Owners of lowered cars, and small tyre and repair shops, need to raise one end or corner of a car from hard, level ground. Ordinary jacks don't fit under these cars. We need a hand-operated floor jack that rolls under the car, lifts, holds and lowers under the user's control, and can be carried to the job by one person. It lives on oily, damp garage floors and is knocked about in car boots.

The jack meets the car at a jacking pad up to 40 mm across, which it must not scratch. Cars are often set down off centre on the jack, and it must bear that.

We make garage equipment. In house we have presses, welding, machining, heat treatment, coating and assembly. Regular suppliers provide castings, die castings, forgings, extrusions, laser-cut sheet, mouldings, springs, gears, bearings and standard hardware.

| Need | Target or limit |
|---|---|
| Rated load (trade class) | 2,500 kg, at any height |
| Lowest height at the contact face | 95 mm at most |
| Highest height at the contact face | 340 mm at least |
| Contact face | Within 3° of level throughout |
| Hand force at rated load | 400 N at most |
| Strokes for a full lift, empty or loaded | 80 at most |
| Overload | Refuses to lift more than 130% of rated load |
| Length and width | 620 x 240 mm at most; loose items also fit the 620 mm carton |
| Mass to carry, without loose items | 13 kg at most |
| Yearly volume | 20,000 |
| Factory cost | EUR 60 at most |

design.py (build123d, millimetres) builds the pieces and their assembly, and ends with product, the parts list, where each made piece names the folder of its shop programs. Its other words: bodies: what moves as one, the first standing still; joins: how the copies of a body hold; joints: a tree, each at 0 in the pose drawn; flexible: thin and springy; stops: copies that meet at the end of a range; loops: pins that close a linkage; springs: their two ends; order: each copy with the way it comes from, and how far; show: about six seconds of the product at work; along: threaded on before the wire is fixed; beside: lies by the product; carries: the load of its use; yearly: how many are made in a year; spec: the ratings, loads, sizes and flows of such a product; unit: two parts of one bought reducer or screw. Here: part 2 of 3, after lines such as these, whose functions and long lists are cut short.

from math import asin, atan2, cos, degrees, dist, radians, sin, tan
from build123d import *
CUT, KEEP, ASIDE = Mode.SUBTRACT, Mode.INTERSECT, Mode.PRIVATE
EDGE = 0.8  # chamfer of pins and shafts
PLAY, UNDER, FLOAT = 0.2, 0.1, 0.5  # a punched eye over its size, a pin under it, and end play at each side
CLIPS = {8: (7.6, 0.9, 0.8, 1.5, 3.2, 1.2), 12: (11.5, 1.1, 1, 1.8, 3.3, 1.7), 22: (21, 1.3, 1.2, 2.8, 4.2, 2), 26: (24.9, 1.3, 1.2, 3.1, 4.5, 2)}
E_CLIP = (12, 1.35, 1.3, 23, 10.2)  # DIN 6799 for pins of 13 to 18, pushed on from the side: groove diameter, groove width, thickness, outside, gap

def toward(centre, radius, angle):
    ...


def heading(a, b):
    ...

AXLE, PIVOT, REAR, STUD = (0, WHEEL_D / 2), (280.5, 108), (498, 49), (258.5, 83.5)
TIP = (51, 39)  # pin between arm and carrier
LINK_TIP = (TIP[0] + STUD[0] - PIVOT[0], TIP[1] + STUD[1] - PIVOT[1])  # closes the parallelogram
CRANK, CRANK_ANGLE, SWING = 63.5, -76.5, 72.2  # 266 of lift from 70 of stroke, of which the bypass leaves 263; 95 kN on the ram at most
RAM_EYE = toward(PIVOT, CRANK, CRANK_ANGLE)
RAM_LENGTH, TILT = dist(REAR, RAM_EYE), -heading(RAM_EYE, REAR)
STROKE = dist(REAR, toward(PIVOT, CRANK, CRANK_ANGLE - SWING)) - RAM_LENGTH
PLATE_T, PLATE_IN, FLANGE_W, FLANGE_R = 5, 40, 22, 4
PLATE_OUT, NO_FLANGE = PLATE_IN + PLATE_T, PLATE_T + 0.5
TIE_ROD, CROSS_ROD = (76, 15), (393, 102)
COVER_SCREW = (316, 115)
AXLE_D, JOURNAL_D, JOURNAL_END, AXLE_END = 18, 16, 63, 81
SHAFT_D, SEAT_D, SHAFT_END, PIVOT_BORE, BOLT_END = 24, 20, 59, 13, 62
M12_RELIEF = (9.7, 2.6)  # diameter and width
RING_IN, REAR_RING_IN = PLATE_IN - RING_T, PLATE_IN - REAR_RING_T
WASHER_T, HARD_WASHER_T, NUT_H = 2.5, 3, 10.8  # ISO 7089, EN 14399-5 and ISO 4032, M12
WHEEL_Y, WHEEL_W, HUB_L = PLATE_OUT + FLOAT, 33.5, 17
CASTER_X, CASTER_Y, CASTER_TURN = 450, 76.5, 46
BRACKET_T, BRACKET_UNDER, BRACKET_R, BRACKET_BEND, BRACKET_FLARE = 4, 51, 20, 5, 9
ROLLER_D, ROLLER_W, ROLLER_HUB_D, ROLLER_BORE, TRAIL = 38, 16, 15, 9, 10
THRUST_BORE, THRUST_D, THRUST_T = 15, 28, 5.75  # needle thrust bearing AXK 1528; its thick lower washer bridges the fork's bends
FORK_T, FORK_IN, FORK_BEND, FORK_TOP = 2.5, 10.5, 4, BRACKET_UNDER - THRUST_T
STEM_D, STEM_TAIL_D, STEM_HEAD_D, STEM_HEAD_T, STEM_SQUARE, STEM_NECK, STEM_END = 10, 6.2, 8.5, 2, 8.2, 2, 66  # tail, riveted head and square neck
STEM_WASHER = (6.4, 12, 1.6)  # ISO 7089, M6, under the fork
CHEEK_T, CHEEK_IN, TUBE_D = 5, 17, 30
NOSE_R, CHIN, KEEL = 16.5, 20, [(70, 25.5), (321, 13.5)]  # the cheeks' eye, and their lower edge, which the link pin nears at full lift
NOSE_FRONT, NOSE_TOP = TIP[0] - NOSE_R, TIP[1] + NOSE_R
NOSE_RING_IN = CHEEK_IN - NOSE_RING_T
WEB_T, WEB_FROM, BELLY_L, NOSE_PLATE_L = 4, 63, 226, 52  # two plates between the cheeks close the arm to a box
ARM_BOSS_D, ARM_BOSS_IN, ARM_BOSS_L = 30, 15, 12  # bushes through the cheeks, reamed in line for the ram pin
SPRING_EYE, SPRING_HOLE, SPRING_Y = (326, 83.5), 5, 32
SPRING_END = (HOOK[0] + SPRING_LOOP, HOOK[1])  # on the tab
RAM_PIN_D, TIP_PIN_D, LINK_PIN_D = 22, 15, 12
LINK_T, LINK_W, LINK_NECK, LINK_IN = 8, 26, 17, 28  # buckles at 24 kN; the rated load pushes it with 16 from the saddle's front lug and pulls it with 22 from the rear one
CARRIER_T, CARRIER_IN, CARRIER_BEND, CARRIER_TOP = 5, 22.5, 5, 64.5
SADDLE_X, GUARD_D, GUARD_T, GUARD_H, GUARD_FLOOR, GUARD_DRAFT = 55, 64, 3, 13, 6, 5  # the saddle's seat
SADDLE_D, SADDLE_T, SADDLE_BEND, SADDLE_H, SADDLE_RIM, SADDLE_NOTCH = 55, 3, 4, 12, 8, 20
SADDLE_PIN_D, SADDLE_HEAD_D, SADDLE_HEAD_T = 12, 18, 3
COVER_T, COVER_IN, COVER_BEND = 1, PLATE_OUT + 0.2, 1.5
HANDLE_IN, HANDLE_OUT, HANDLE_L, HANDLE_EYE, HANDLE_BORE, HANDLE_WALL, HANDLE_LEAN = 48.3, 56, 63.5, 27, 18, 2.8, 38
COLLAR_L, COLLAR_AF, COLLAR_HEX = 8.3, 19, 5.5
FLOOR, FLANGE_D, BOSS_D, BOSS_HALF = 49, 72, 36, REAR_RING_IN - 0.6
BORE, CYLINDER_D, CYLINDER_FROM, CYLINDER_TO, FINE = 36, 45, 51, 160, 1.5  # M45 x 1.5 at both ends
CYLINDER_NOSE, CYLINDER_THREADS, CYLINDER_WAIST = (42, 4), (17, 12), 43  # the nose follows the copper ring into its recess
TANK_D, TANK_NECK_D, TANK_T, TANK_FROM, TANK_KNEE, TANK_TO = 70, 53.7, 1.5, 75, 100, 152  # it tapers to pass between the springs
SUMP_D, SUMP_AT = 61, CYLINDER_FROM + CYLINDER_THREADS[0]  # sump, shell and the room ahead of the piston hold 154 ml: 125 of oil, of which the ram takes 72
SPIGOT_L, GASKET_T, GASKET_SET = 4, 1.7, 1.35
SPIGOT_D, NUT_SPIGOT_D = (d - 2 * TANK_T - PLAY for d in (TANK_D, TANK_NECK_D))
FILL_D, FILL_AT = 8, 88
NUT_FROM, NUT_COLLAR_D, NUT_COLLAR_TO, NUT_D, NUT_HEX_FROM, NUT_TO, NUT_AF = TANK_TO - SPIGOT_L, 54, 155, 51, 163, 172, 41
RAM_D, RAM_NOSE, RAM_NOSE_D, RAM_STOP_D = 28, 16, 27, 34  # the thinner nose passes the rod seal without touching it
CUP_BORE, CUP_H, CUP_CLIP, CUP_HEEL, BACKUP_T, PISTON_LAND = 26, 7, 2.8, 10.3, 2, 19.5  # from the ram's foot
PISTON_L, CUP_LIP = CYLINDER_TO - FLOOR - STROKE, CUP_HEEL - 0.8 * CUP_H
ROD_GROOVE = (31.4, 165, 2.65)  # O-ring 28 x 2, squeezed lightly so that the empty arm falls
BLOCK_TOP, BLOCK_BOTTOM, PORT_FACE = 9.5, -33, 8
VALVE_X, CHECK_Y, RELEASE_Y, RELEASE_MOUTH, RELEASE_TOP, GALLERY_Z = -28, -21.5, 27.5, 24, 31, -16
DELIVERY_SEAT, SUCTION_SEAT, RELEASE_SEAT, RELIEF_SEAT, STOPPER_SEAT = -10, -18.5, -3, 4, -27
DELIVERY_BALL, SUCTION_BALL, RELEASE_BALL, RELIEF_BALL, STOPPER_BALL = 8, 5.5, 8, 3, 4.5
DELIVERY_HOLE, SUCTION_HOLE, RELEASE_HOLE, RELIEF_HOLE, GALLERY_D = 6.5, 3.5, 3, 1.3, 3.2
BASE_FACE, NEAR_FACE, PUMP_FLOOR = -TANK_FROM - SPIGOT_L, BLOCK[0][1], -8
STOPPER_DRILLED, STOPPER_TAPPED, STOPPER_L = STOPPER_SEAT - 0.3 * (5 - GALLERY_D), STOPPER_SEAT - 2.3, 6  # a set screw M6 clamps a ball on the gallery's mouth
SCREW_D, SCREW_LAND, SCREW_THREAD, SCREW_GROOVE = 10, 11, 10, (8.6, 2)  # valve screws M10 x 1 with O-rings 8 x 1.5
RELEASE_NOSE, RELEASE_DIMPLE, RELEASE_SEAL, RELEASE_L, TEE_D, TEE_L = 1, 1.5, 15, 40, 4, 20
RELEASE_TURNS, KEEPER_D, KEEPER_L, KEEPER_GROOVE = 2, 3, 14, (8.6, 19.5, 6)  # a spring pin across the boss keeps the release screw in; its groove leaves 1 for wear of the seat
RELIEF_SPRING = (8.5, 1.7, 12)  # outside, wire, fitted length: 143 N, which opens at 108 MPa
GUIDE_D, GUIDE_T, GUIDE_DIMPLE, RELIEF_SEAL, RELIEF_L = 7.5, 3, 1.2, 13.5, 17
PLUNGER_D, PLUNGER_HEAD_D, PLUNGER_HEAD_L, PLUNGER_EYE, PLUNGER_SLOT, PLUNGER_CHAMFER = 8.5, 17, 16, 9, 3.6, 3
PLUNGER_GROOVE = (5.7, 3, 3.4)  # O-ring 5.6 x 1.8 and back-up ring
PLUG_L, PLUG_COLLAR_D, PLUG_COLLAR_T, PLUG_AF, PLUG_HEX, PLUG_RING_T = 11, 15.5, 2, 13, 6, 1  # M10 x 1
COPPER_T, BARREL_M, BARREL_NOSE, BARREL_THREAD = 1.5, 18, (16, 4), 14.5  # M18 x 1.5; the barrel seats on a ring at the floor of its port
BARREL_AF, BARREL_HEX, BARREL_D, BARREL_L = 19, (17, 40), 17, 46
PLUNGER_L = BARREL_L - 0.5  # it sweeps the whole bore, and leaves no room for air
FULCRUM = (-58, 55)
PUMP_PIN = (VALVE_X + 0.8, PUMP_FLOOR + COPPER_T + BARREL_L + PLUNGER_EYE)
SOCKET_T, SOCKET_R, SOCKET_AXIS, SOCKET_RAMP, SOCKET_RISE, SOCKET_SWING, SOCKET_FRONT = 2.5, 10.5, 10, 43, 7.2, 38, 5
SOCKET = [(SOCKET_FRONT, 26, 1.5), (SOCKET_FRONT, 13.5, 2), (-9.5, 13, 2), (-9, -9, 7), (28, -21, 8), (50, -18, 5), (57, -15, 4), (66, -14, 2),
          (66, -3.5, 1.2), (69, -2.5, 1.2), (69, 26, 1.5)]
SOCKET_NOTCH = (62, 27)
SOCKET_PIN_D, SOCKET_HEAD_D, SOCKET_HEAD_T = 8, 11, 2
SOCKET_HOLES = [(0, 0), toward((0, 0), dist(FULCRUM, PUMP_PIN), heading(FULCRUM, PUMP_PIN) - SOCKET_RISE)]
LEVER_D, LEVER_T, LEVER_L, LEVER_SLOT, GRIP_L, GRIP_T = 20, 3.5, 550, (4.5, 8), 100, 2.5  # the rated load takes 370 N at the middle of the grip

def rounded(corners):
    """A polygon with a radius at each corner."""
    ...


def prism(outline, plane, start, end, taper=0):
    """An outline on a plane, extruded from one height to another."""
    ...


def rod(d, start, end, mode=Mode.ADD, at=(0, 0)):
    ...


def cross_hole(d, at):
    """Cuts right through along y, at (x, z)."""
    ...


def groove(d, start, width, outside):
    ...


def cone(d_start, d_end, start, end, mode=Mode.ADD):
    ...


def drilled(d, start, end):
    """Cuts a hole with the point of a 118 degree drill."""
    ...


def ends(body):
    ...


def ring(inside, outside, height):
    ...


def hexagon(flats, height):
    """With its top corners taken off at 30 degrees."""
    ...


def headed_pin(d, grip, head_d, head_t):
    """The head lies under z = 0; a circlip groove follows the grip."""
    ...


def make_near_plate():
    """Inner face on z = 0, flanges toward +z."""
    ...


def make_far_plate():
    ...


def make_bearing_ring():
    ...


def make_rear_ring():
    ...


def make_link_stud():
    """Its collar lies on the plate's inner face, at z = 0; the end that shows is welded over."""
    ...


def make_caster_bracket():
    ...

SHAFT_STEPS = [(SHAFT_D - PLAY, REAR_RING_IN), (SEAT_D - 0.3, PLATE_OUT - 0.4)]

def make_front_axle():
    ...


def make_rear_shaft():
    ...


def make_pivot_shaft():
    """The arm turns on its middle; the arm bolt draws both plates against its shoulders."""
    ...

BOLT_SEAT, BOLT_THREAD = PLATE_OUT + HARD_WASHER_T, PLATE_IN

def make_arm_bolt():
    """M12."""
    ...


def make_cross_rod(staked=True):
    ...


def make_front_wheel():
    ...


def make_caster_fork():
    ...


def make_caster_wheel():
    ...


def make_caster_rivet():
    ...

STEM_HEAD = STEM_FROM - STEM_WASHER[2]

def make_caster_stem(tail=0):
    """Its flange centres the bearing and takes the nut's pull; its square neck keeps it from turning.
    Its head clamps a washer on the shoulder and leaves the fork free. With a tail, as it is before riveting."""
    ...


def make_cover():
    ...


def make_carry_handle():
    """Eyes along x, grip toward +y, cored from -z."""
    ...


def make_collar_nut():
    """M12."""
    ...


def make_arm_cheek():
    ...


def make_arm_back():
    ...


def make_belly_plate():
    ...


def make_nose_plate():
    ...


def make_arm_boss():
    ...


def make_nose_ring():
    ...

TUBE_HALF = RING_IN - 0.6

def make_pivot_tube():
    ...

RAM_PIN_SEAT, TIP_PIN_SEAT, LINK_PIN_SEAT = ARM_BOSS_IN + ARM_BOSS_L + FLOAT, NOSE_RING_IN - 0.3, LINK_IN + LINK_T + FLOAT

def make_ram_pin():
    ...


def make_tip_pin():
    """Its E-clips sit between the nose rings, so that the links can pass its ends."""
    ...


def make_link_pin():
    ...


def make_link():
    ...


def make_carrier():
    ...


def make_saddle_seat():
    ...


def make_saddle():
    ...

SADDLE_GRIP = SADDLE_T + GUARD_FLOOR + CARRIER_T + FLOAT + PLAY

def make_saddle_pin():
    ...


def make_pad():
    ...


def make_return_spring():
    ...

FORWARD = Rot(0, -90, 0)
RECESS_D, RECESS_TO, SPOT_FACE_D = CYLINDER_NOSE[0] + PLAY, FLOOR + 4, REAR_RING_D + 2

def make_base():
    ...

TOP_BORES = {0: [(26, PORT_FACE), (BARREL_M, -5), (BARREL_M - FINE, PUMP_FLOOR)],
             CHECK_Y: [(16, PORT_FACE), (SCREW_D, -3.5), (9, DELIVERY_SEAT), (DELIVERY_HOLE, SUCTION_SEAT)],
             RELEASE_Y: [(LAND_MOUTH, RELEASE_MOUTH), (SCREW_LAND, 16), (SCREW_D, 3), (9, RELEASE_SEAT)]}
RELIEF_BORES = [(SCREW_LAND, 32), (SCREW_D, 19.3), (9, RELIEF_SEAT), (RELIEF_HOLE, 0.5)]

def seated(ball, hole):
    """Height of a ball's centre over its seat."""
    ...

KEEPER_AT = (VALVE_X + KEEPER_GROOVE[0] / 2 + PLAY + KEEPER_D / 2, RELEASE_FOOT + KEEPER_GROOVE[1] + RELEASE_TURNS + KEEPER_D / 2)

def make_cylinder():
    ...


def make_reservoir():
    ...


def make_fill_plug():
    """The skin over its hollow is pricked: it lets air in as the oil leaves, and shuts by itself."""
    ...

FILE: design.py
def make_top_nut():
    with BuildPart() as nut:
        rod(NUT_SPIGOT_D, NUT_FROM, TANK_TO)
        rod(NUT_COLLAR_D, TANK_TO, NUT_COLLAR_TO)
        rod(NUT_D, NUT_COLLAR_TO, NUT_HEX_FROM)
        with BuildSketch(Plane.XY.offset(NUT_HEX_FROM)):
            RegularPolygon(NUT_AF / 2, 6, major_radius=False)
        extrude(amount=NUT_TO - NUT_HEX_FROM)
        rod(CYLINDER_D, NUT_FROM, CYLINDER_TO, CUT)  # M45 x 1.5
        rod(CYLINDER_D + 0.6, CYLINDER_TO - 3, CYLINDER_TO, CUT)
        rod(RAM_D, NUT_FROM, NUT_TO, CUT)
        rod(ROD_GROOVE[0], ROD_GROOVE[1], ROD_GROOVE[1] + ROD_GROOVE[2], CUT)
    return nut.part


RAM_EYE_AT = RAM_LENGTH - FLOOR
RAM_STEP = RAM_EYE_AT - RAM_NOSE


def make_ram():
    """Its foot, at z = 0, lands on the base and leaves the ports open."""
    with BuildPart() as ram:
        rod(CUP_BORE, 0, PISTON_LAND)
        groove(CLIPS[CUP_BORE][0], CUP_CLIP, -CLIPS[CUP_BORE][1], CUP_BORE)
        rod(BORE - 0.08, CUP_HEEL + BACKUP_T, PISTON_LAND)
        rod(RAM_STOP_D, PISTON_LAND, PISTON_L)  # meets the top nut
        rod(RAM_D - 0.08, PISTON_L, RAM_STEP)
        cone(RAM_D - 0.08, RAM_NOSE_D, RAM_STEP, RAM_STEP + 2)
        rod(RAM_NOSE_D, RAM_STEP + 2, RAM_EYE_AT + RAM_NOSE)
        chamfer(ends(ram)[0], EDGE / 2)
        chamfer(ends(ram)[1], 2)
        cross_hole(RAM_PIN_D, (0, RAM_EYE_AT))
    return ram.part


def make_pump_barrel():
    with BuildPart() as barrel:
        rod(BARREL_M, BARREL_NOSE[1], BARREL_THREAD)
        chamfer(ends(barrel)[0], (BARREL_M - BARREL_NOSE[0]) / 2)
        rod(BARREL_NOSE[0], 0, BARREL_HEX[0])
        rod(BARREL_D, BARREL_HEX[0], BARREL_L)
        chamfer(ends(barrel)[1], 1)
        with BuildSketch(Plane.XY.offset(BARREL_HEX[0])):
            RegularPolygon(BARREL_AF / 2, 6, major_radius=False)
        extrude(amount=BARREL_HEX[1] - BARREL_HEX[0])
        rod(PLUNGER_D, 0, BARREL_L, CUT)
        with Locations((0, 0, BARREL_L)):
            CounterSinkHole(PLUNGER_D / 2, PLUNGER_D / 2 + 0.6, 1, 90)
    return barrel.part


def make_plunger():
    with BuildPart() as plunger:
        rod(PLUNGER_D - 0.04, 0, PLUNGER_L)
        rod(PLUNGER_HEAD_D, PLUNGER_L, PLUNGER_L + PLUNGER_HEAD_L)
        chamfer(ends(plunger)[0], EDGE / 2)
        chamfer(ends(plunger)[1], PLUNGER_CHAMFER)  # clears the lever at the top of the stroke
        groove(*PLUNGER_GROOVE, PLUNGER_D)
        with BuildSketch(Plane.XZ):  # square to the axis, so that the pin doesn't push sideways
            with Locations((0, PLUNGER_L + PLUNGER_EYE)):
                SlotCenterToCenter(PLUNGER_SLOT, SOCKET_PIN_D)
        extrude(amount=PLUNGER_HEAD_D, both=True, mode=CUT)
    return plunger.part


def valve_screw(start, seal):
    """The M10 x 1 thread, relief and sealing land that both valve screws have."""
    thread_end = start + SCREW_THREAD
    rod(SCREW_D, start, thread_end)
    rod(SCREW_GROOVE[0], thread_end, thread_end + 2)
    rod(SCREW_LAND - 0.1, thread_end + 2, seal + SCREW_GROOVE[1] + 1.5)
    groove(SCREW_GROOVE[0], seal, SCREW_GROOVE[1], SCREW_LAND)


def dimple(depth):
    """A drill's point, which centres a ball."""
    drilled(depth / 0.3, (0, 0, -1), (0, 0, 0))


def make_release_screw():
    with BuildPart() as screw:
        rod(8, 0, RELEASE_NOSE)
        rod(SCREW_LAND - 0.1, RELEASE_SEAL, RELEASE_L)
        valve_screw(RELEASE_NOSE, RELEASE_SEAL)
        groove(*KEEPER_GROOVE, SCREW_LAND)
        chamfer(ends(screw)[0], EDGE / 2)
        with Locations((0, 0, RELEASE_L - 5)):
            Cylinder(TEE_D / 2, 20, rotation=(0, 90, 0), mode=CUT)
        dimple(RELEASE_DIMPLE)
    return screw.part


def make_relief_screw():
    with BuildPart() as screw:
        valve_screw(0, RELIEF_SEAL)
        with Locations((0, 0, RELIEF_L)):
            Box(20, 1.5, 2, mode=CUT)  # screwdriver slot
    return screw.part


def make_valve_plug():
    """Closes the check valves' bore; its tip limits the lift of their balls."""
    with BuildPart() as plug:
        rod(SCREW_D, -PLUG_L, 0)
        chamfer(ends(plug)[0], EDGE)
        rod(PLUG_COLLAR_D, 0, PLUG_COLLAR_T)
        add(Pos(0, 0, PLUG_COLLAR_T) * hexagon(PLUG_AF, PLUG_HEX))
    return plug.part


def make_ball_guide():
    with BuildPart() as guide:
        rod(GUIDE_D, 0, GUIDE_T)
        rod(4.8, GUIDE_T, GUIDE_T + 4)
        dimple(GUIDE_DIMPLE)
    return guide.part


def make_relief_spring():
    outside, wire, length = RELIEF_SPRING
    return ring(outside - 2 * wire, outside, length)

def socket_form(grow):
    """Half of the tube, running down into a flat cheek; the seam lies on z = 0."""
    radius, ramp = SOCKET_R + grow, SOCKET_RAMP + grow * tan(radians(22.5))
    with BuildPart() as form:
        with BuildSketch(Plane.YZ.offset(-20)) as section:
            with Locations((SOCKET_AXIS, 0)):
                Circle(radius)
            Polygon((-35, -20), (40, -20), (40, grow), (-35, grow), align=None)
            fillet(section.vertices().filter_by_position(Axis.X, -20, 30), SOCKET_T + 1.5 - grow)
        extrude(amount=100)
        cheek = [(-20, -1, 0), (ramp + radius + 1, -1, 0), (ramp, radius, 4 + grow), (-20, radius, 0)]
        add(prism(rounded(cheek), Plane.XZ, -SOCKET_AXIS, 35))
    return form.part


def make_near_socket_half():
    with BuildPart() as half:
        add(socket_form(SOCKET_T))
        add(socket_form(0), mode=CUT)
        with BuildSketch(Plane.XY.offset(-1)):
            add(rounded(SOCKET))
            with Locations(*SOCKET_HOLES):
                Circle((SOCKET_PIN_D + PLAY) / 2, mode=CUT)
            with Locations(SOCKET_NOTCH):
                Circle(3, mode=CUT)
        extrude(amount=20, mode=KEEP)
    return half.part


def make_far_socket_half():
    return mirror(make_near_socket_half(), Plane.XY)


SOCKET_OUT = SOCKET_R + SOCKET_T + FLOAT


def make_socket_pin():
    return headed_pin(SOCKET_PIN_D, 2 * SOCKET_OUT, SOCKET_HEAD_D, SOCKET_HEAD_T)

def make_lever():
    with BuildPart() as lever:
        add(ring(LEVER_D - 2 * LEVER_T, LEVER_D, LEVER_L))
        Box(LEVER_D + 2, LEVER_SLOT[0], 2 * LEVER_SLOT[1], mode=CUT)  # takes the release screw's cross pin
    return lever.part


def make_grip():
    with BuildPart() as grip:
        with BuildSketch(Plane.XZ):
            inside, outside = LEVER_D / 2 - 0.5, LEVER_D / 2 + GRIP_T
            add(rounded([(inside, 0, 0), (outside, 0, 0), (outside - 0.9, GRIP_L + GRIP_T, 3), (0, GRIP_L + GRIP_T, 0), (0, GRIP_L, 0), (inside, GRIP_L, 0)]))
        revolve(axis=Axis.Z)
    return grip.part


# ---- Bought parts

def make_circlip(shaft):
    seat, _, thickness, back, lug, hole = CLIPS[shaft]
    with BuildPart() as clip:
        with BuildSketch():
            with Locations((0, 0.2 * back)):
                Circle(seat / 2 + 0.8 * back)
            with Locations((0, -seat / 2 - lug / 2 + 1)):
                RectangleRounded(6 * hole, lug + 2, 0.5)
                Rectangle(2 * hole, seat, mode=CUT)
            Circle(seat / 2 + lug, mode=KEEP)
            Circle(seat / 2, mode=CUT)
            with Locations(*[toward((0, 0), (seat + lug) / 2, -90 + side * degrees(asin(4 * hole / (seat + lug)))) for side in (1, -1)]):
                Circle(hole / 2, mode=CUT)
        extrude(amount=thickness)
    return clip.part


def make_e_clip():
    """Open toward +x."""
    seat, _, thickness, outside, gap = E_CLIP
    with BuildPart() as clip:
        add(ring(seat, outside, thickness))
        with Locations((outside / 2, 0, 0)):
            Box(outside, gap, 3 * thickness, mode=CUT)
    return clip.part


def make_piston_cup():
    """As fitted: the heel lies on z = 0, the lips open toward +z."""
    inside, outside, middle, lip = CUP_BORE / 2, BORE / 2, (CUP_BORE + BORE) / 4, CUP_HEEL - CUP_LIP
    with BuildPart() as cup:
        with BuildSketch(Plane.XZ):
            Polygon((inside + 0.2, 0), (outside - 0.2, 0), (outside - 0.2, lip / 2), (outside, lip), (outside - 0.6, CUP_H), (middle + 1, CUP_H), (middle, 0.55 * CUP_H),
                    (middle - 1, CUP_H), (inside + 0.6, CUP_H), (inside, lip), (inside + 0.2, lip / 2), align=None)
        revolve(axis=Axis.Z)
    return cup.part


def make_nut(d, flats, height, flange=0):
    with BuildPart() as nut:
        add(hexagon(flats, height))
        if flange:
            with BuildSketch(Plane.XZ):
                Polygon((0, 0), (flange / 2, 0), (flange / 2, 0.15 * d), (0.49 * flats, 0.3 * d), (0, 0.3 * d), align=None)
            revolve(axis=Axis.Z)
        rod(d, 0, height, CUT)
    return nut.part


def make_spring_washer():
    with BuildPart() as washer:
        add(ring(12.2, 21.1, WASHER_T))
        with Locations(Location((9, 0, WASHER_T / 2), (30, 0, 0))):
            Box(9, 0.6, 10, mode=CUT)
    return washer.part


def make_socket_screw(d, length, head_d, head_h, key, depth, dome):
    with BuildPart() as screw:
        rod(d, -length, 0)
        rod(head_d, 0, head_h)
        fillet(ends(screw)[1], dome)
        with BuildSketch(Plane.XY.offset(head_h)):
            RegularPolygon(key / 2, 6, major_radius=False)
        extrude(amount=-depth, mode=CUT)
    return screw.part


def make_spring_anchor():
    """Its neck lies on z = 0."""
    with BuildPart() as pin:
        rod(SPRING_HOLE, -17, 3)
        groove(3.2, -0.8, 1.6, SPRING_HOLE)
    return pin.part


def make_set_screw():
    with BuildPart() as screw:
        rod(6, -STOPPER_L, 0)
        chamfer(ends(screw)[0], 0.6)
        with BuildSketch():
            RegularPolygon(1.5, 6, major_radius=False)
        extrude(amount=-2.3, mode=CUT)
    return screw.part


def make_o_ring(bore, cord):
    return Torus((bore + cord) / 2, cord / 2)


# ---- Places

def side(at, y, turn=0):
    """At a point of the side view, y from the middle, with z pointing outward."""
    return Pos(at[0], y, at[1]) * Rot(-90 if y > 0 else 90, 0, 0) * Rot(0, 0, turn)


def flat(y):
    """For a piece drawn in side view, with its z = 0 at y."""
    return Plane.XZ.offset(-y).location


SIDES = (-1, 1)  # copy 1 is on the near side
UNIT = Pos(REAR[0], 0, REAR[1]) * Rot(0, TILT, 0)
BARREL = UNIT * Pos(VALVE_X, 0, PUMP_FLOOR + COPPER_T)
PLUNGER = BARREL * Pos(0, 0, BARREL_L - PLUNGER_L)
RAM = UNIT * FORWARD * Pos(0, 0, FLOOR)
SOCKET_PLACE = UNIT * Pos(FULCRUM[0], 0, FULCRUM[1]) * Rot(0, -SOCKET_RISE, 0)
CHECK = UNIT * Pos(VALVE_X, CHECK_Y, 0)
SUCTION = CHECK * Pos(0, 0, SUCTION_SEAT + seated(SUCTION_BALL, SUCTION_HOLE))
DELIVERY = CHECK * Pos(0, 0, DELIVERY_SEAT + seated(DELIVERY_BALL, DELIVERY_HOLE))
RELEASE_BALL_AT = UNIT * Pos(VALVE_X, RELEASE_Y, RELEASE_SEAT + seated(RELEASE_BALL, RELEASE_HOLE))
RELEASE = RELEASE_BALL_AT * Pos(0, 0, RELEASE_BALL / 2 / sin(radians(59)) - RELEASE_DIMPLE)
RELIEF = UNIT * side((VALVE_X, GALLERY_Z), RELIEF_SEAT + seated(RELIEF_BALL, RELIEF_HOLE))
GUIDE = RELIEF * Pos(0, 0, RELIEF_BALL / 2 / sin(radians(59)) - GUIDE_DIMPLE)
RELIEF_SCREW = GUIDE * Pos(0, 0, GUIDE_T + RELIEF_SPRING[2])
STOPPER = UNIT * side((VALVE_X, GALLERY_Z), STOPPER_SEAT - seated(STOPPER_BALL, GALLERY_D))
BELLY = Pos(KEEL[0][0], 0, KEEL[0][1]) * Rot(0, -heading(*KEEL), 0) * Pos(WEB_FROM - KEEL[0][0], 0, 0)
CASTERS = [Pos(CASTER_X, s * CASTER_Y, 0) * Rot(0, 0, 180 + CASTER_TURN if s < 0 else 0) for s in SIDES]
ROLLERS = [caster * Pos(TRAIL, 0, ROLLER_D / 2) * Rot(-90, 0, 0) for caster in CASTERS]
SADDLE = Pos(SADDLE_X, 0, CARRIER_TOP + GUARD_FLOOR)
LEVER = Pos(-32, 135, LEVER_D / 2 + GRIP_T) * Rot(0, 90, 0)

if __name__ == "__main__":
    cheek, link, washer, rivet = make_arm_cheek(), make_link(), ring(13, 24, WASHER_T), make_caster_rivet()
    near_plate, socket_half, socket_pin = make_near_plate(), make_near_socket_half(), make_socket_pin()
    bearing_ring, stud, bracket, cross_rod = make_bearing_ring(), make_link_stud(), make_caster_bracket(), make_cross_rod()
    wheel, fork, roller, stem, thrust = make_front_wheel(), make_caster_fork(), make_caster_wheel(), make_caster_stem(), ring(THRUST_BORE, THRUST_D, THRUST_T)
    nut, flange_nut, caster_nut = make_nut(12, 18, NUT_H), make_nut(12, 18, 12, 26), make_nut(8, 13, 8, 17.9)
    spring_washer, cover_screw = make_spring_washer(), make_socket_screw(3, 5, 5.7, 1.65, 2, 1, 1.4)
    screw_seal, e_clip, spring, anchor = make_o_ring(8, 1.5), make_e_clip(), make_return_spring(), make_spring_anchor()
    clips = {d: make_circlip(d) for d in CLIPS}
    link_place = Pos((STUD[0] + LINK_TIP[0]) / 2, (STUD[1] + LINK_TIP[1]) / 2) * Rot(0, 0, heading(LINK_TIP, STUD))
    assembly = Compound(children=[
        flat(-PLATE_IN) * near_plate,  # Near plate-1
        flat(PLATE_IN) * make_far_plate(),  # Far plate-1
        *[side(PIVOT, s * RING_IN) * bearing_ring for s in SIDES],  # Bearing ring
        *[side(REAR, s * REAR_RING_IN) * make_rear_ring() for s in SIDES],  # Rear ring
        *[side(STUD, s * PLATE_IN) * Rot(180, 0, 0) * stud for s in SIDES],  # Link stud
        *[Pos(CASTER_X, s * CASTER_Y, 0) * Rot(0, 0, 90 + 90 * s) * bracket for s in SIDES],  # Caster bracket
        side(AXLE, 0) * make_front_axle(),  # Front axle-1
        side(REAR, 0) * make_rear_shaft(),  # Rear shaft-1
        side(PIVOT, 0) * make_pivot_shaft(),  # Pivot shaft-1
        side(PIVOT, 0) * Rot(180, 0, 0) * make_arm_bolt(),  # Arm bolt-1
        *[side(at, 0) * cross_rod for at in (TIE_ROD, CROSS_ROD)],  # Cross rod
        *[side(AXLE, s * WHEEL_Y) * wheel for s in SIDES],  # Front wheel
        *[side(AXLE, s * JOURNAL_END) * washer for s in SIDES],  # Washer
        *[side(PIVOT, s * PLATE_OUT) * ring(13, 24, HARD_WASHER_T) for s in SIDES],  # Pivot washer
        *[side(AXLE, s * (JOURNAL_END + WASHER_T), -45) * spring_washer for s in SIDES],  # Spring washer
        *[side(AXLE, s * (JOURNAL_END + 2 * WASHER_T)) * nut for s in SIDES],  # Wheel nut
        *[side(REAR, s * PLATE_OUT) * flange_nut for s in SIDES],  # Rear nut
        side(PIVOT, -BOLT_SEAT, -15) * make_collar_nut(),  # Collar nut-1
        Pos(PIVOT[0], 0, PIVOT[1]) * Rot(0, HANDLE_LEAN - 90, -90) * make_carry_handle(),  # Carry handle-1
        make_cover(),  # Cover-1
        *[side(COVER_SCREW, s * (COVER_IN + COVER_T)) * cover_screw for s in SIDES],  # Cover screw
        *[caster * fork for caster in CASTERS],  # Caster fork
        *[Pos(caster.position) * stem for caster in CASTERS],  # Caster stem
        *[caster * Pos(0, 0, STEM_HEAD) * ring(*STEM_WASHER) for caster in CASTERS],  # Stem washer
        *[caster * Pos(0, 0, FORK_TOP) * thrust for caster in CASTERS],  # Thrust bearing
        *[caster * Pos(0, 0, BRACKET_UNDER + BRACKET_T) * caster_nut for caster in CASTERS],  # Caster nut
        *[place * roller for place in ROLLERS],  # Caster wheel
        *[place * rivet for place in ROLLERS],  # Caster rivet
        *[flat(y) * cheek for y in (-CHEEK_IN, CHEEK_IN + CHEEK_T)],  # Arm cheek
        make_arm_back(),  # Arm back-1
        side(PIVOT, 0) * Pos(0, 0, -TUBE_HALF) * make_pivot_tube(),  # Pivot tube-1
        BELLY * make_belly_plate(),  # Belly plate-1
        Pos(WEB_FROM, 0, NOSE_TOP - WEB_T) * make_nose_plate(),  # Nose plate-1
        *[side(RAM_EYE, s * ARM_BOSS_IN) * make_arm_boss() for s in SIDES],  # Arm boss
        *[side(TIP, s * NOSE_RING_IN) * make_nose_ring() for s in SIDES],  # Nose ring
        side(RAM_EYE, 0) * make_ram_pin(),  # Ram pin-1
        side(TIP, 0) * make_tip_pin(),  # Tip pin-1
        side(LINK_TIP, 0) * make_link_pin(),  # Link pin-1
        *[flat(y) * link_place * link for y in (-LINK_IN, LINK_IN + LINK_T)],  # Link
        *[side(RAM_EYE, s * RAM_PIN_SEAT) * clips[RAM_PIN_D] for s in SIDES],  # Ram pin clip
        *[side(TIP, s * TIP_PIN_SEAT) * Rot(180, 0, 0) * e_clip for s in SIDES],  # Tip pin clip
        *[side(LINK_TIP, s * LINK_PIN_SEAT, -90 * s + 90) * clips[LINK_PIN_D] for s in SIDES],  # Link clip
        *[side(STUD, s * (LINK_IN - FLOAT), -90 * s) * Rot(180, 0, 0) * e_clip for s in SIDES],  # Stud clip
        make_carrier(),  # Carrier-1
        SADDLE * Pos(0, 0, -GUARD_FLOOR) * make_saddle_seat(),  # Saddle seat-1
        SADDLE * Rot(0, 0, 35) * make_saddle(),  # Saddle-1
        SADDLE * Pos(0, 0, SADDLE_T) * Rot(180, 0, 0) * make_saddle_pin(),  # Saddle pin-1
        SADDLE * Pos(0, 0, SADDLE_T - SADDLE_GRIP) * Rot(180, 0, 0) * clips[SADDLE_PIN_D],  # Saddle clip-1
        SADDLE * Pos(0, 0, SADDLE_T) * Rot(0, 0, 35) * make_pad(),  # Pad-1
        *[Pos(SPRING_EYE[0], s * SPRING_Y, SPRING_EYE[1]) * Rot(0, 90 - heading(SPRING_EYE, SPRING_END), 0) * Pos(0, 0, SPRING_HOLE / 2) * spring for s in SIDES],  # Return spring
        *[side(SPRING_EYE, s * SPRING_Y) * anchor for s in SIDES],  # Spring anchor
        UNIT * make_base(),  # Base-1
        UNIT * FORWARD * Pos(0, 0, FLOOR) * ring(BORE, CYLINDER_NOSE[0], CYLINDER_FROM - FLOOR),  # Cylinder seal-1
        UNIT * FORWARD * make_cylinder(),  # Cylinder-1
        UNIT * FORWARD * Pos(0, 0, TANK_FROM) * ring(SPIGOT_D, SPIGOT_D + 2 * GASKET_T, GASKET_T),  # Reservoir gasket-1
        UNIT * FORWARD * Pos(0, 0, TANK_TO - GASKET_T) * ring(NUT_SPIGOT_D, NUT_SPIGOT_D + 2 * GASKET_T, GASKET_T),  # Neck gasket-1
        UNIT * FORWARD * make_reservoir(),  # Reservoir-1
        UNIT * Pos(-FILL_AT, 0, TANK_D / 2) * make_fill_plug(),  # Fill plug-1
        UNIT * FORWARD * make_top_nut(),  # Top nut-1
        UNIT * FORWARD * Pos(0, 0, ROD_GROOVE[1] + ROD_GROOVE[2] / 2) * make_o_ring(28, 2),  # Rod seal-1
        RAM * make_ram(),  # Ram-1
        RAM * Pos(0, 0, CUP_HEEL) * Rot(180, 0, 0) * make_piston_cup(),  # Piston seal-1
        RAM * Pos(0, 0, CUP_HEEL) * ring(CUP_BORE, BORE - 0.15, BACKUP_T),  # Piston back-up ring-1
        RAM * Pos(0, 0, CUP_CLIP) * Rot(180, 0, 0) * clips[CUP_BORE],  # Piston clip-1
        BARREL * Pos(0, 0, -COPPER_T) * ring(12, BARREL_NOSE[0], COPPER_T),  # Barrel seal-1
        BARREL * make_pump_barrel(),  # Pump barrel-1
        PLUNGER * make_plunger(),  # Plunger-1
        PLUNGER * Pos(0, 0, PLUNGER_GROOVE[1] + 1.3) * make_o_ring(5.6, 1.8),  # Plunger seal-1
        PLUNGER * Pos(0, 0, sum(PLUNGER_GROOVE[1:]) - 1) * ring(PLUNGER_GROOVE[0], PLUNGER_D, 1),  # Plunger back-up ring-1
        SUCTION * Sphere(SUCTION_BALL / 2),  # Suction ball-1
        DELIVERY * Sphere(DELIVERY_BALL / 2),  # Delivery ball-1

        CHECK * Pos(0, 0, PORT_FACE) * ring(10, 14, PLUG_RING_T),  # Plug seal-1
        CHECK * Pos(0, 0, PORT_FACE + PLUG_RING_T) * make_valve_plug(),  # Valve plug-1
        STOPPER * Sphere(STOPPER_BALL / 2),  # Gallery ball-1
        STOPPER * Pos(0, 0, STOPPER_BALL / 2 + STOPPER_L) * make_set_screw(),  # Gallery screw-1
        RELEASE_BALL_AT * Sphere(RELEASE_BALL / 2),  # Release ball-1
        RELEASE * make_release_screw(),  # Release screw-1
        RELEASE * Pos(-TEE_L / 2, 0, RELEASE_L - 5) * Rot(0, 90, 0) * ring(2.4, TEE_D, TEE_L),  # Release pin-1
        UNIT * side(KEEPER_AT, RELEASE_Y - KEEPER_L / 2) * ring(1.8, KEEPER_D, KEEPER_L),  # Release keeper-1
        *[place * Pos(0, 0, at + SCREW_GROOVE[1] / 2) * screw_seal for place, at in ((RELEASE, RELEASE_SEAL), (RELIEF_SCREW, RELIEF_SEAL))],  # Screw seal
        RELIEF * Sphere(RELIEF_BALL / 2),  # Relief ball-1
        GUIDE * make_ball_guide(),  # Ball guide-1
        GUIDE * Pos(0, 0, GUIDE_T) * make_relief_spring(),  # Relief spring-1
        RELIEF_SCREW * make_relief_screw(),  # Relief screw-1
        SOCKET_PLACE * flat(0) * socket_half,  # Near socket half-1
        SOCKET_PLACE * flat(0) * make_far_socket_half(),  # Far socket half-1
        *[UNIT * side(at, -SOCKET_OUT) * Rot(180, 0, 0) * socket_pin for at in (FULCRUM, PUMP_PIN)],  # Socket pin

        *[UNIT * side(at, SOCKET_OUT) * clips[SOCKET_PIN_D] for at in (FULCRUM, PUMP_PIN)],  # Socket clip
        LEVER * make_lever(),  # Lever-1
        LEVER * Pos(0, 0, LEVER_L - GRIP_L) * make_grip(),  # Grip-1
    ])


# ---- Product

def made(name, material, finish, **more):
    return {name: {"folder": name.lower().replace(" ", "_"), "material": material, "finish": finish, **more}}


def thread(male, d, pitch, start, end):
    return {"male": male, "d": d, "pitch": pitch, "from": [0, 0, start], "to": [0, 0, end]}


def circlip(d):
    return {"bought": f"shaft circlip DIN 471 {d} x {CLIPS[d][2]}, groove {CLIPS[d][0]} x {CLIPS[d][1]}", "material": "spring steel", "finish": "blackened spring steel", "flexible": True}


def copper_ring(size):
    return {"bought": f"flat sealing ring DIN 7603 {size}, copper", "material": "copper, annealed", "finish": "copper"}


def square_ring(size):
    return {"bought": f"square ring {size}, NBR", "material": "rubber NBR", "finish": "black rubber"}


def o_ring(size):
    return {"bought": f"ORING {size}", "material": "rubber NBR"}


def both(name):
    return [f"{name}-1", f"{name}-2"]


def at(place, y=0):
    return [place[0], y, place[1]]


def point(place):
    return [round(v, 3) for v in place.position]


def way(place):
    return [round(v, 5) for v in place.z_axis.direction]


def put(copies, direction=None, travel=0, **more):
    copies = [copies] if isinstance(copies, str) else copies
    return {"put": copies, **({"from": direction, "travel": travel} if direction else {}), **more}


def from_sides(name, travel):
    return [put(copy, direction, travel) for copy, direction in zip(both(name), (NEAR, FAR))]


def hinge(name, on, centre, axis, **more):
    return {"name": name, "type": "hinge", "on": on, "moves": name, "at": centre, "axis": axis, **more}


def slide(name, place, travel, **more):
    return {"name": name, "type": "slide", "on": "unit", "moves": name, "at": point(place), "axis": way(place), "range": [0, travel], **more}


NEAR, FAR, UP, DOWN = [0, -1, 0], [0, 1, 0], [0, 0, 1], [0, 0, -1]
TOP, FRONT, BEHIND = way(UNIT), way(UNIT * FORWARD), way(UNIT * Rot(0, 90, 0))
RED, BLACK, ZINC = "#c40a12 paint", "black paint", "zinc steel"
S355, DC01, C45 = "structural steel S355", "steel DC01", "steel C45"
C10C, ALLOY, FREE = "cold-heading steel C10C", "alloy steel 42CrMo4", "free-cutting steel 11SMnPb30"
PUMP_STROKE = toward(FULCRUM, dist(FULCRUM, PUMP_PIN), heading(FULCRUM, PUMP_PIN) + SOCKET_SWING)[1] - PUMP_PIN[1]
HANDLE_RANGE, RELIEF_LIFT = [-88, 15], 0.6
SUCTION_LIFT = (DELIVERY.position - SUCTION.position).length - (DELIVERY_BALL + SUCTION_BALL) / 2
DELIVERY_LIFT = PORT_FACE + PLUG_RING_T - PLUG_L - DELIVERY_SEAT - seated(DELIVERY_BALL, DELIVERY_HOLE) - DELIVERY_BALL / 2
RATED, BAR = 24500, 1080  # newtons on the saddle, which take 928 bar at most; the pressure at which the relief valve opens
IN_TANK, IN_CYLINDER, IN_PUMP = (point(UNIT * Pos(*p)) for p in ((-FILL_AT, 0, -26), (-FLOOR - 1, 0, -16), (VALVE_X, -3, PUMP_FLOOR - 2)))

product = {
    "name": "Low-profile hydraulic trolley jack, 2.5 t",
    "yearly": 20000,
    "pieces": {
        **made("Near plate", S355, RED), **made("Far plate", S355, RED), **made("Bearing ring", S355, RED), **made("Rear ring", S355, RED),
        **made("Link stud", S355, RED), **made("Caster bracket", S355, RED),
        **made("Front axle", ALLOY, ZINC, threads=[thread(True, 12, 1.75, s * (JOURNAL_END + 2), s * AXLE_END) for s in SIDES]),
        **made("Rear shaft", ALLOY, ZINC, threads=[thread(True, 12, 1.75, s * (SHAFT_STEPS[1][1] + M12_RELIEF[1]), s * SHAFT_END) for s in SIDES]),
        **made("Pivot shaft", ALLOY, "blackened steel"), **made("Arm bolt", "bolt steel 23MnB4", ZINC, threads=[thread(True, 12, 1.75, -BOLT_END, -BOLT_THREAD)]),
        **made("Cross rod", C10C, ZINC, set=True), **made("Front wheel", "cast iron", BLACK),
        **made("Collar nut", C10C, ZINC, threads=[thread(False, 12, 1.75, 0, COLLAR_L + COLLAR_HEX)]),
        **made("Carry handle", "PP-GF30", "black plastic"), **made("Cover", DC01, BLACK),
        **made("Caster fork", C45, "#d0a850 zinc steel"), **made("Caster stem", C10C, "#d0a850 zinc steel", set=True, threads=[thread(True, 8, 1.25, BRACKET_UNDER + STEM_NECK + 1.25, STEM_END)]),
        **made("Caster wheel", "sintered steel", "blackened steel"), **made("Caster rivet", C10C, "#d0a850 zinc steel", set=True),
        **made("Arm cheek", S355, BLACK), **made("Arm back", S355, BLACK), **made("Pivot tube", S355, BLACK),
        **made("Belly plate", S355, BLACK), **made("Nose plate", S355, BLACK), **made("Arm boss", S355, BLACK), **made("Nose ring", S355, BLACK),
        **made("Ram pin", ALLOY, "blackened steel"), **made("Tip pin", ALLOY, ZINC), **made("Link pin", ALLOY, ZINC), **made("Link", S355, BLACK),
        **made("Carrier", S355, BLACK), **made("Saddle seat", S355, BLACK), **made("Saddle", S355, BLACK), **made("Saddle pin", C10C, ZINC),
        **made("Pad", "rubber NBR", "black rubber"), **made("Return spring", "spring steel", ZINC),
        **made("Base", "ductile iron", BLACK, threads=[{"male": False, "d": CYLINDER_D, "pitch": FINE, "from": [-RECESS_TO - 3, 0, 0], "to": [-SUMP_AT, 0, 0]},
            {"male": False, "d": BARREL_M, "pitch": FINE, "from": [VALVE_X, 0, -5], "to": [VALVE_X, 0, PORT_FACE]},
            {"male": False, "d": 10, "pitch": 1, "from": [VALVE_X, CHECK_Y, TOP_BORES[CHECK_Y][1][1]], "to": [VALVE_X, CHECK_Y, PORT_FACE]},
            {"male": False, "d": 10, "pitch": 1, "from": [VALVE_X, RELEASE_Y, 3], "to": [VALVE_X, RELEASE_Y, 16]},
            {"male": False, "d": 10, "pitch": 1, "from": [VALVE_X, RELIEF_BORES[1][1], GALLERY_Z], "to": [VALVE_X, RELIEF_BORES[0][1], GALLERY_Z]}]),
        **made("Cylinder", ALLOY, "steel", threads=[thread(True, CYLINDER_D, FINE, CYLINDER_FROM + CYLINDER_NOSE[1], SUMP_AT), thread(True, CYLINDER_D, FINE, CYLINDER_TO - CYLINDER_THREADS[1], CYLINDER_TO)]),
        **made("Reservoir", DC01, BLACK), **made("Fill plug", "rubber NBR", "black rubber"),
        **made("Top nut", ALLOY, "blackened steel", threads=[thread(False, CYLINDER_D, FINE, NUT_FROM, CYLINDER_TO - 3)]),
        **made("Ram", ALLOY, "chrome"), **made("Pump barrel", ALLOY, "blackened steel", threads=[thread(True, BARREL_M, FINE, BARREL_NOSE[1], BARREL_THREAD)]),
        **made("Plunger", ALLOY, "steel"), **made("Release screw", ALLOY, ZINC, threads=[thread(True, 10, 1, RELEASE_NOSE, RELEASE_NOSE + SCREW_THREAD)]),
        **made("Relief screw", FREE, ZINC, threads=[thread(True, 10, 1, 0, SCREW_THREAD)]), **made("Ball guide", C10C, "steel"), **made("Relief spring", "spring steel", "steel"),
        **made("Valve plug", ALLOY, ZINC, threads=[thread(True, 10, 1, -PLUG_L, -1)]),
        **made("Near socket half", S355, BLACK), **made("Far socket half", S355, BLACK), **made("Socket pin", ALLOY, ZINC),
        **made("Lever", C45, BLACK), **made("Grip", "TPE", "black rubber"),
        "Washer": {"bought": "ISO7089 M12"}, "Stem washer": {"bought": "ISO7089 M6"}, "Wheel nut": {"bought": "ISO4032 M12"}, "Cover screw": {"bought": "ISO7380 M3x5", "finish": "blackened steel"},
        "Pivot washer": {"bought": "hardened washer M12, EN 14399-5, 13 x 24 x 3, 300 to 370 HV", "material": "steel C45, quenched and tempered", "finish": "blackened steel"},
        "Spring washer": {"bought": "spring lock washer M12, DIN 127 B, 12.2 x 21.1 x 2.5", "material": "spring steel", "finish": ZINC},
        "Rear nut": {"bought": "serrated flange nut M12, class 8, zinc plated, DIN 6923", "material": "steel, class 8", "finish": ZINC, "threads": [thread(False, 12, 1.75, 0, 12)]},
        "Caster nut": {"bought": "serrated flange nut M8, class 8, zinc plated, DIN 6923", "material": "steel, class 8", "finish": ZINC, "threads": [thread(False, 8, 1.25, 0, 8)]},
        "Thrust bearing": {"bought": "needle thrust bearing AXK 1528 with washers AS 1528 and LS 1528, 15 x 28 x 5.75", "material": "bearing steel 100Cr6", "finish": "steel"},
        "Ram pin clip": circlip(RAM_PIN_D), "Link clip": circlip(LINK_PIN_D), "Saddle clip": circlip(SADDLE_PIN_D), "Socket clip": circlip(SOCKET_PIN_D), "Piston clip": circlip(CUP_BORE),
        "Tip pin clip": {"bought": f"DIN6799 {E_CLIP[0]}"}, "Stud clip": {"bought": f"DIN6799 {E_CLIP[0]}"},
        "Cylinder seal": copper_ring("36 x 42 x 2"), "Barrel seal": copper_ring("12 x 16 x 1.5"), "Plug seal": copper_ring("10 x 14 x 1"),
        "Reservoir gasket": square_ring("AS568-038, 66.4 x 1.68"), "Neck gasket": square_ring("AS568-033, 50.52 x 1.68"),
        "Rod seal": o_ring("28x2"), "Plunger seal": o_ring("5.6x1.8"), "Screw seal": o_ring("8x1.5"),
        "Piston seal": {"bought": f"hydraulic piston seal for jacks {CUP_BORE} x {BORE} x {CUP_H}, polyurethane u-cup", "material": "polyurethane 93 shore a", "finish": "blue"},
        "Piston back-up ring": {"bought": f"solid back-up ring {CUP_BORE} x {BORE} x {BACKUP_T}", "material": "PA6", "finish": "white plastic"},
        "Plunger back-up ring": {"bought": f"split back-up ring {PLUNGER_GROOVE[0]} x {PLUNGER_D} x 1", "material": "PA6", "finish": "white plastic", "flexible": True},
        "Suction ball": {"bought": f"BALL {SUCTION_BALL}"}, "Delivery ball": {"bought": f"BALL {DELIVERY_BALL}"}, "Release ball": {"bought": f"BALL {RELEASE_BALL}"},
        "Relief ball": {"bought": f"BALL {RELIEF_BALL}"}, "Gallery ball": {"bought": f"BALL {STOPPER_BALL}"}, "Gallery screw": {"bought": f"ISO4026 M6x{STOPPER_L}"},
        "Spring anchor": {"bought": "grooved pin with neck DIN 1469 5 x 20", "material": FREE, "finish": ZINC},
        "Release pin": {"bought": f"spring pin ISO 8752 {TEE_D} x {TEE_L}", "material": "spring steel", "finish": "blackened spring steel"},
        "Release keeper": {"bought": f"spring pin ISO 8752 {KEEPER_D} x {KEEPER_L}", "material": "spring steel", "finish": "blackened spring steel"},
    },
    "bodies": {  # ram pin, tip pin, link pin, saddle pin and socket pins float in their eyes, and each is listed with one side; all pivots are greased
        "frame": ["Far plate-1", "Near plate-1"],
        "lift": [*both("Arm cheek"), "Arm back-1", "Pivot tube-1", "Belly plate-1", "Nose plate-1", *both("Arm boss"), *both("Nose ring"), *both("Spring anchor"),
                 "Ram pin-1", *both("Ram pin clip"), "Tip pin-1", *both("Tip pin clip")],
        "carrier": ["Carrier-1", "Saddle seat-1", "Saddle pin-1", "Saddle clip-1", "Link pin-1", *both("Link clip")],
        "saddle": ["Saddle-1", "Pad-1"],
        "unit": ["Base-1", "Cylinder seal-1", "Cylinder-1", "Reservoir gasket-1", "Neck gasket-1", "Reservoir-1", "Fill plug-1", "Top nut-1", "Rod seal-1", "Barrel seal-1", "Pump barrel-1",
                 "Plug seal-1", "Valve plug-1", "Gallery ball-1", "Gallery screw-1", "Relief spring-1", "Relief screw-1", "Screw seal-2", "Release keeper-1",
                 "Socket pin-1", "Socket clip-1"],
        "ram": ["Ram-1", "Piston seal-1", "Piston back-up ring-1", "Piston clip-1"],
        "plunger": ["Plunger-1", "Plunger seal-1", "Plunger back-up ring-1"],
        "socket": ["Near socket half-1", "Far socket half-1", "Socket pin-2", "Socket clip-2"],
        "release": ["Release screw-1", "Release pin-1", "Screw seal-1"],
        "handle": ["Carry handle-1"],
        "suction valve": ["Suction ball-1"], "delivery valve": ["Delivery ball-1"], "release valve": ["Release ball-1"], "relief valve": ["Relief ball-1", "Ball guide-1"],
        **{f"link {i}": [f"Link-{i}"] for i in (1, 2)},
        **{f"wheel {i}": [f"Front wheel-{i}"] for i in (1, 2)},
        **{f"caster {i}": [f"Caster fork-{i}", f"Caster rivet-{i}"] for i in (1, 2)},
        **{f"roller {i}": [f"Caster wheel-{i}"] for i in (1, 2)},
    },
    "joins": [  # all welds are MAG; collar nut, cover screws, gallery screw and relief screw also get thread locker
        *[[f"{name}-{i}", plate, "weld"] for i, plate in enumerate(("Near plate-1", "Far plate-1"), 1) for name in ("Bearing ring", "Rear ring", "Link stud", "Caster bracket")],
        *[[cheek_copy, other, "weld"] for cheek_copy in both("Arm cheek") for other in ("Arm back-1", "Pivot tube-1", "Belly plate-1", "Nose plate-1")],
        *[[f"{name}-{i}", f"Arm cheek-{i}", "weld"] for i in (1, 2) for name in ("Arm boss", "Nose ring")],
        ["Arm back-1", "Pivot tube-1", "weld"], ["Saddle seat-1", "Carrier-1", "weld"], ["Near socket half-1", "Far socket half-1", "weld"],
        *[[bar, plate, "stake"] for bar in both("Cross rod") for plate in ("Near plate-1", "Far plate-1")],
        *[[f"Caster rivet-{i}", f"Caster fork-{i}", "stake"] for i in (1, 2)],
        *[[f"Caster stem-{i}", f"Stem washer-{i}", "stake"] for i in (1, 2)],
        ["Pad-1", "Saddle-1", "press"], ["Fill plug-1", "Reservoir-1", "press"],
        *[[f"Spring anchor-{i}", f"Arm cheek-{i}", "press"] for i in (1, 2)], ["Release pin-1", "Release screw-1", "press"], ["Release keeper-1", "Base-1", "press"], ["Grip-1", "Lever-1", "press"],
    ],
    "joints": [
        hinge("lift", "frame", at(PIVOT), FAR, range=[0, SWING], holds_by="load"),  # the oil behind the delivery and release balls holds it up
        hinge("carrier", "lift", at(TIP), FAR, range=[-SWING, 0]),
        *[hinge(f"link {i}", "frame", at(STUD, s * (LINK_IN + LINK_T / 2)), FAR, range=[0, SWING]) for i, s in enumerate(SIDES, 1)],
        hinge("saddle", "carrier", point(SADDLE), UP),
        hinge("unit", "frame", at(REAR), FAR, range=[-0.5, 6.3]),
        slide("ram", RAM, STROKE),
        hinge("socket", "unit", point(SOCKET_PLACE), NEAR, range=[0, SOCKET_SWING], holds_by="hand"),
        slide("plunger", PLUNGER, PUMP_STROKE),
        slide("suction valve", SUCTION, SUCTION_LIFT, holds_by="load"),
        slide("delivery valve", DELIVERY, DELIVERY_LIFT, holds_by="load"),
        {"name": "release", "type": "screw", "on": "unit", "moves": "release", "at": point(RELEASE), "axis": TOP, "pitch": 1, "range": [0, 360 * RELEASE_TURNS]},
        slide("release valve", RELEASE_BALL_AT, RELEASE_TURNS, holds_by="load", after={"release": 360 * RELEASE_TURNS}),
        slide("relief valve", RELIEF, RELIEF_LIFT, holds_by="load"),
        hinge("handle", "frame", at(PIVOT), FAR, range=HANDLE_RANGE, holds_by="posed"),
        *[hinge(f"wheel {i}", "frame", at(AXLE, s * WHEEL_Y), FAR) for i, s in enumerate(SIDES, 1)],
        *[hinge(f"caster {i}", "frame", point(place * Pos(0, 0, FORK_TOP)), UP) for i, place in enumerate(CASTERS, 1)],
        *[hinge(f"roller {i}", f"caster {i}", point(place), way(place)) for i, place in enumerate(ROLLERS, 1)],
    ],
    "loops": [*[{"between": [f"link {i}", "carrier"], "at": at(LINK_TIP, s * (LINK_IN + LINK_T / 2)), "axis": FAR} for i, s in enumerate(SIDES, 1)],
              {"between": ["ram", "lift"], "at": at(RAM_EYE), "axis": FAR},
              {"between": ["plunger", "socket"], "type": "slot", "at": point(UNIT * Pos(PUMP_PIN[0], 0, PUMP_PIN[1])), "axis": FAR, "along": FRONT}],

    "stops": [*[{"joint": "lift", "at": 0, "between": [link_copy, "Cross rod-1"]} for link_copy in both("Link")],
              {"joint": "lift", "at": 0, "between": ["Ram-1", "Base-1"]}, {"joint": "lift", "at": SWING, "between": ["Ram-1", "Top nut-1"]},
              {"joint": "socket", "at": 0, "between": ["Plunger-1", "Pump barrel-1"]}, {"joint": "socket", "at": SOCKET_SWING, "between": ["Near socket half-1", "Base-1"]},
              {"joint": "plunger", "at": 0, "between": ["Plunger-1", "Pump barrel-1"]}, {"joint": "release", "at": 0, "between": ["Release screw-1", "Release ball-1"]},
              {"joint": "release", "at": 360 * RELEASE_TURNS, "between": ["Release screw-1", "Release keeper-1"]}],
    "springs": [*[{"copy": f"Return spring-{i}", "from": ["lift", at(SPRING_EYE, s * SPRING_Y)], "to": ["frame", at(SPRING_END, s * SPRING_Y)]} for i, s in enumerate(SIDES, 1)],
                {"copy": "Relief spring-1", "from": ["relief valve", point(GUIDE * Pos(0, 0, GUIDE_T))], "to": ["unit", point(RELIEF_SCREW)]}],
    "beside": ["Lever-1", "Grip-1"],
    "order": [
        *[{"group": name, "steps": [put(plate), put([f"Bearing ring-{i}", f"Rear ring-{i}", f"Link stud-{i}"], inward, 15), put(f"Caster bracket-{i}", outward, 30)]}
          for name, plate, i, inward, outward in (("near side", "Near plate-1", 1, FAR, NEAR), ("far side", "Far plate-1", 2, NEAR, FAR))],
        *[{"group": f"cheek {i}", "steps": [put(f"Arm cheek-{i}"), put([f"Arm boss-{i}", f"Nose ring-{i}"], inward, 15)]} for i, inward in ((1, FAR), (2, NEAR))],
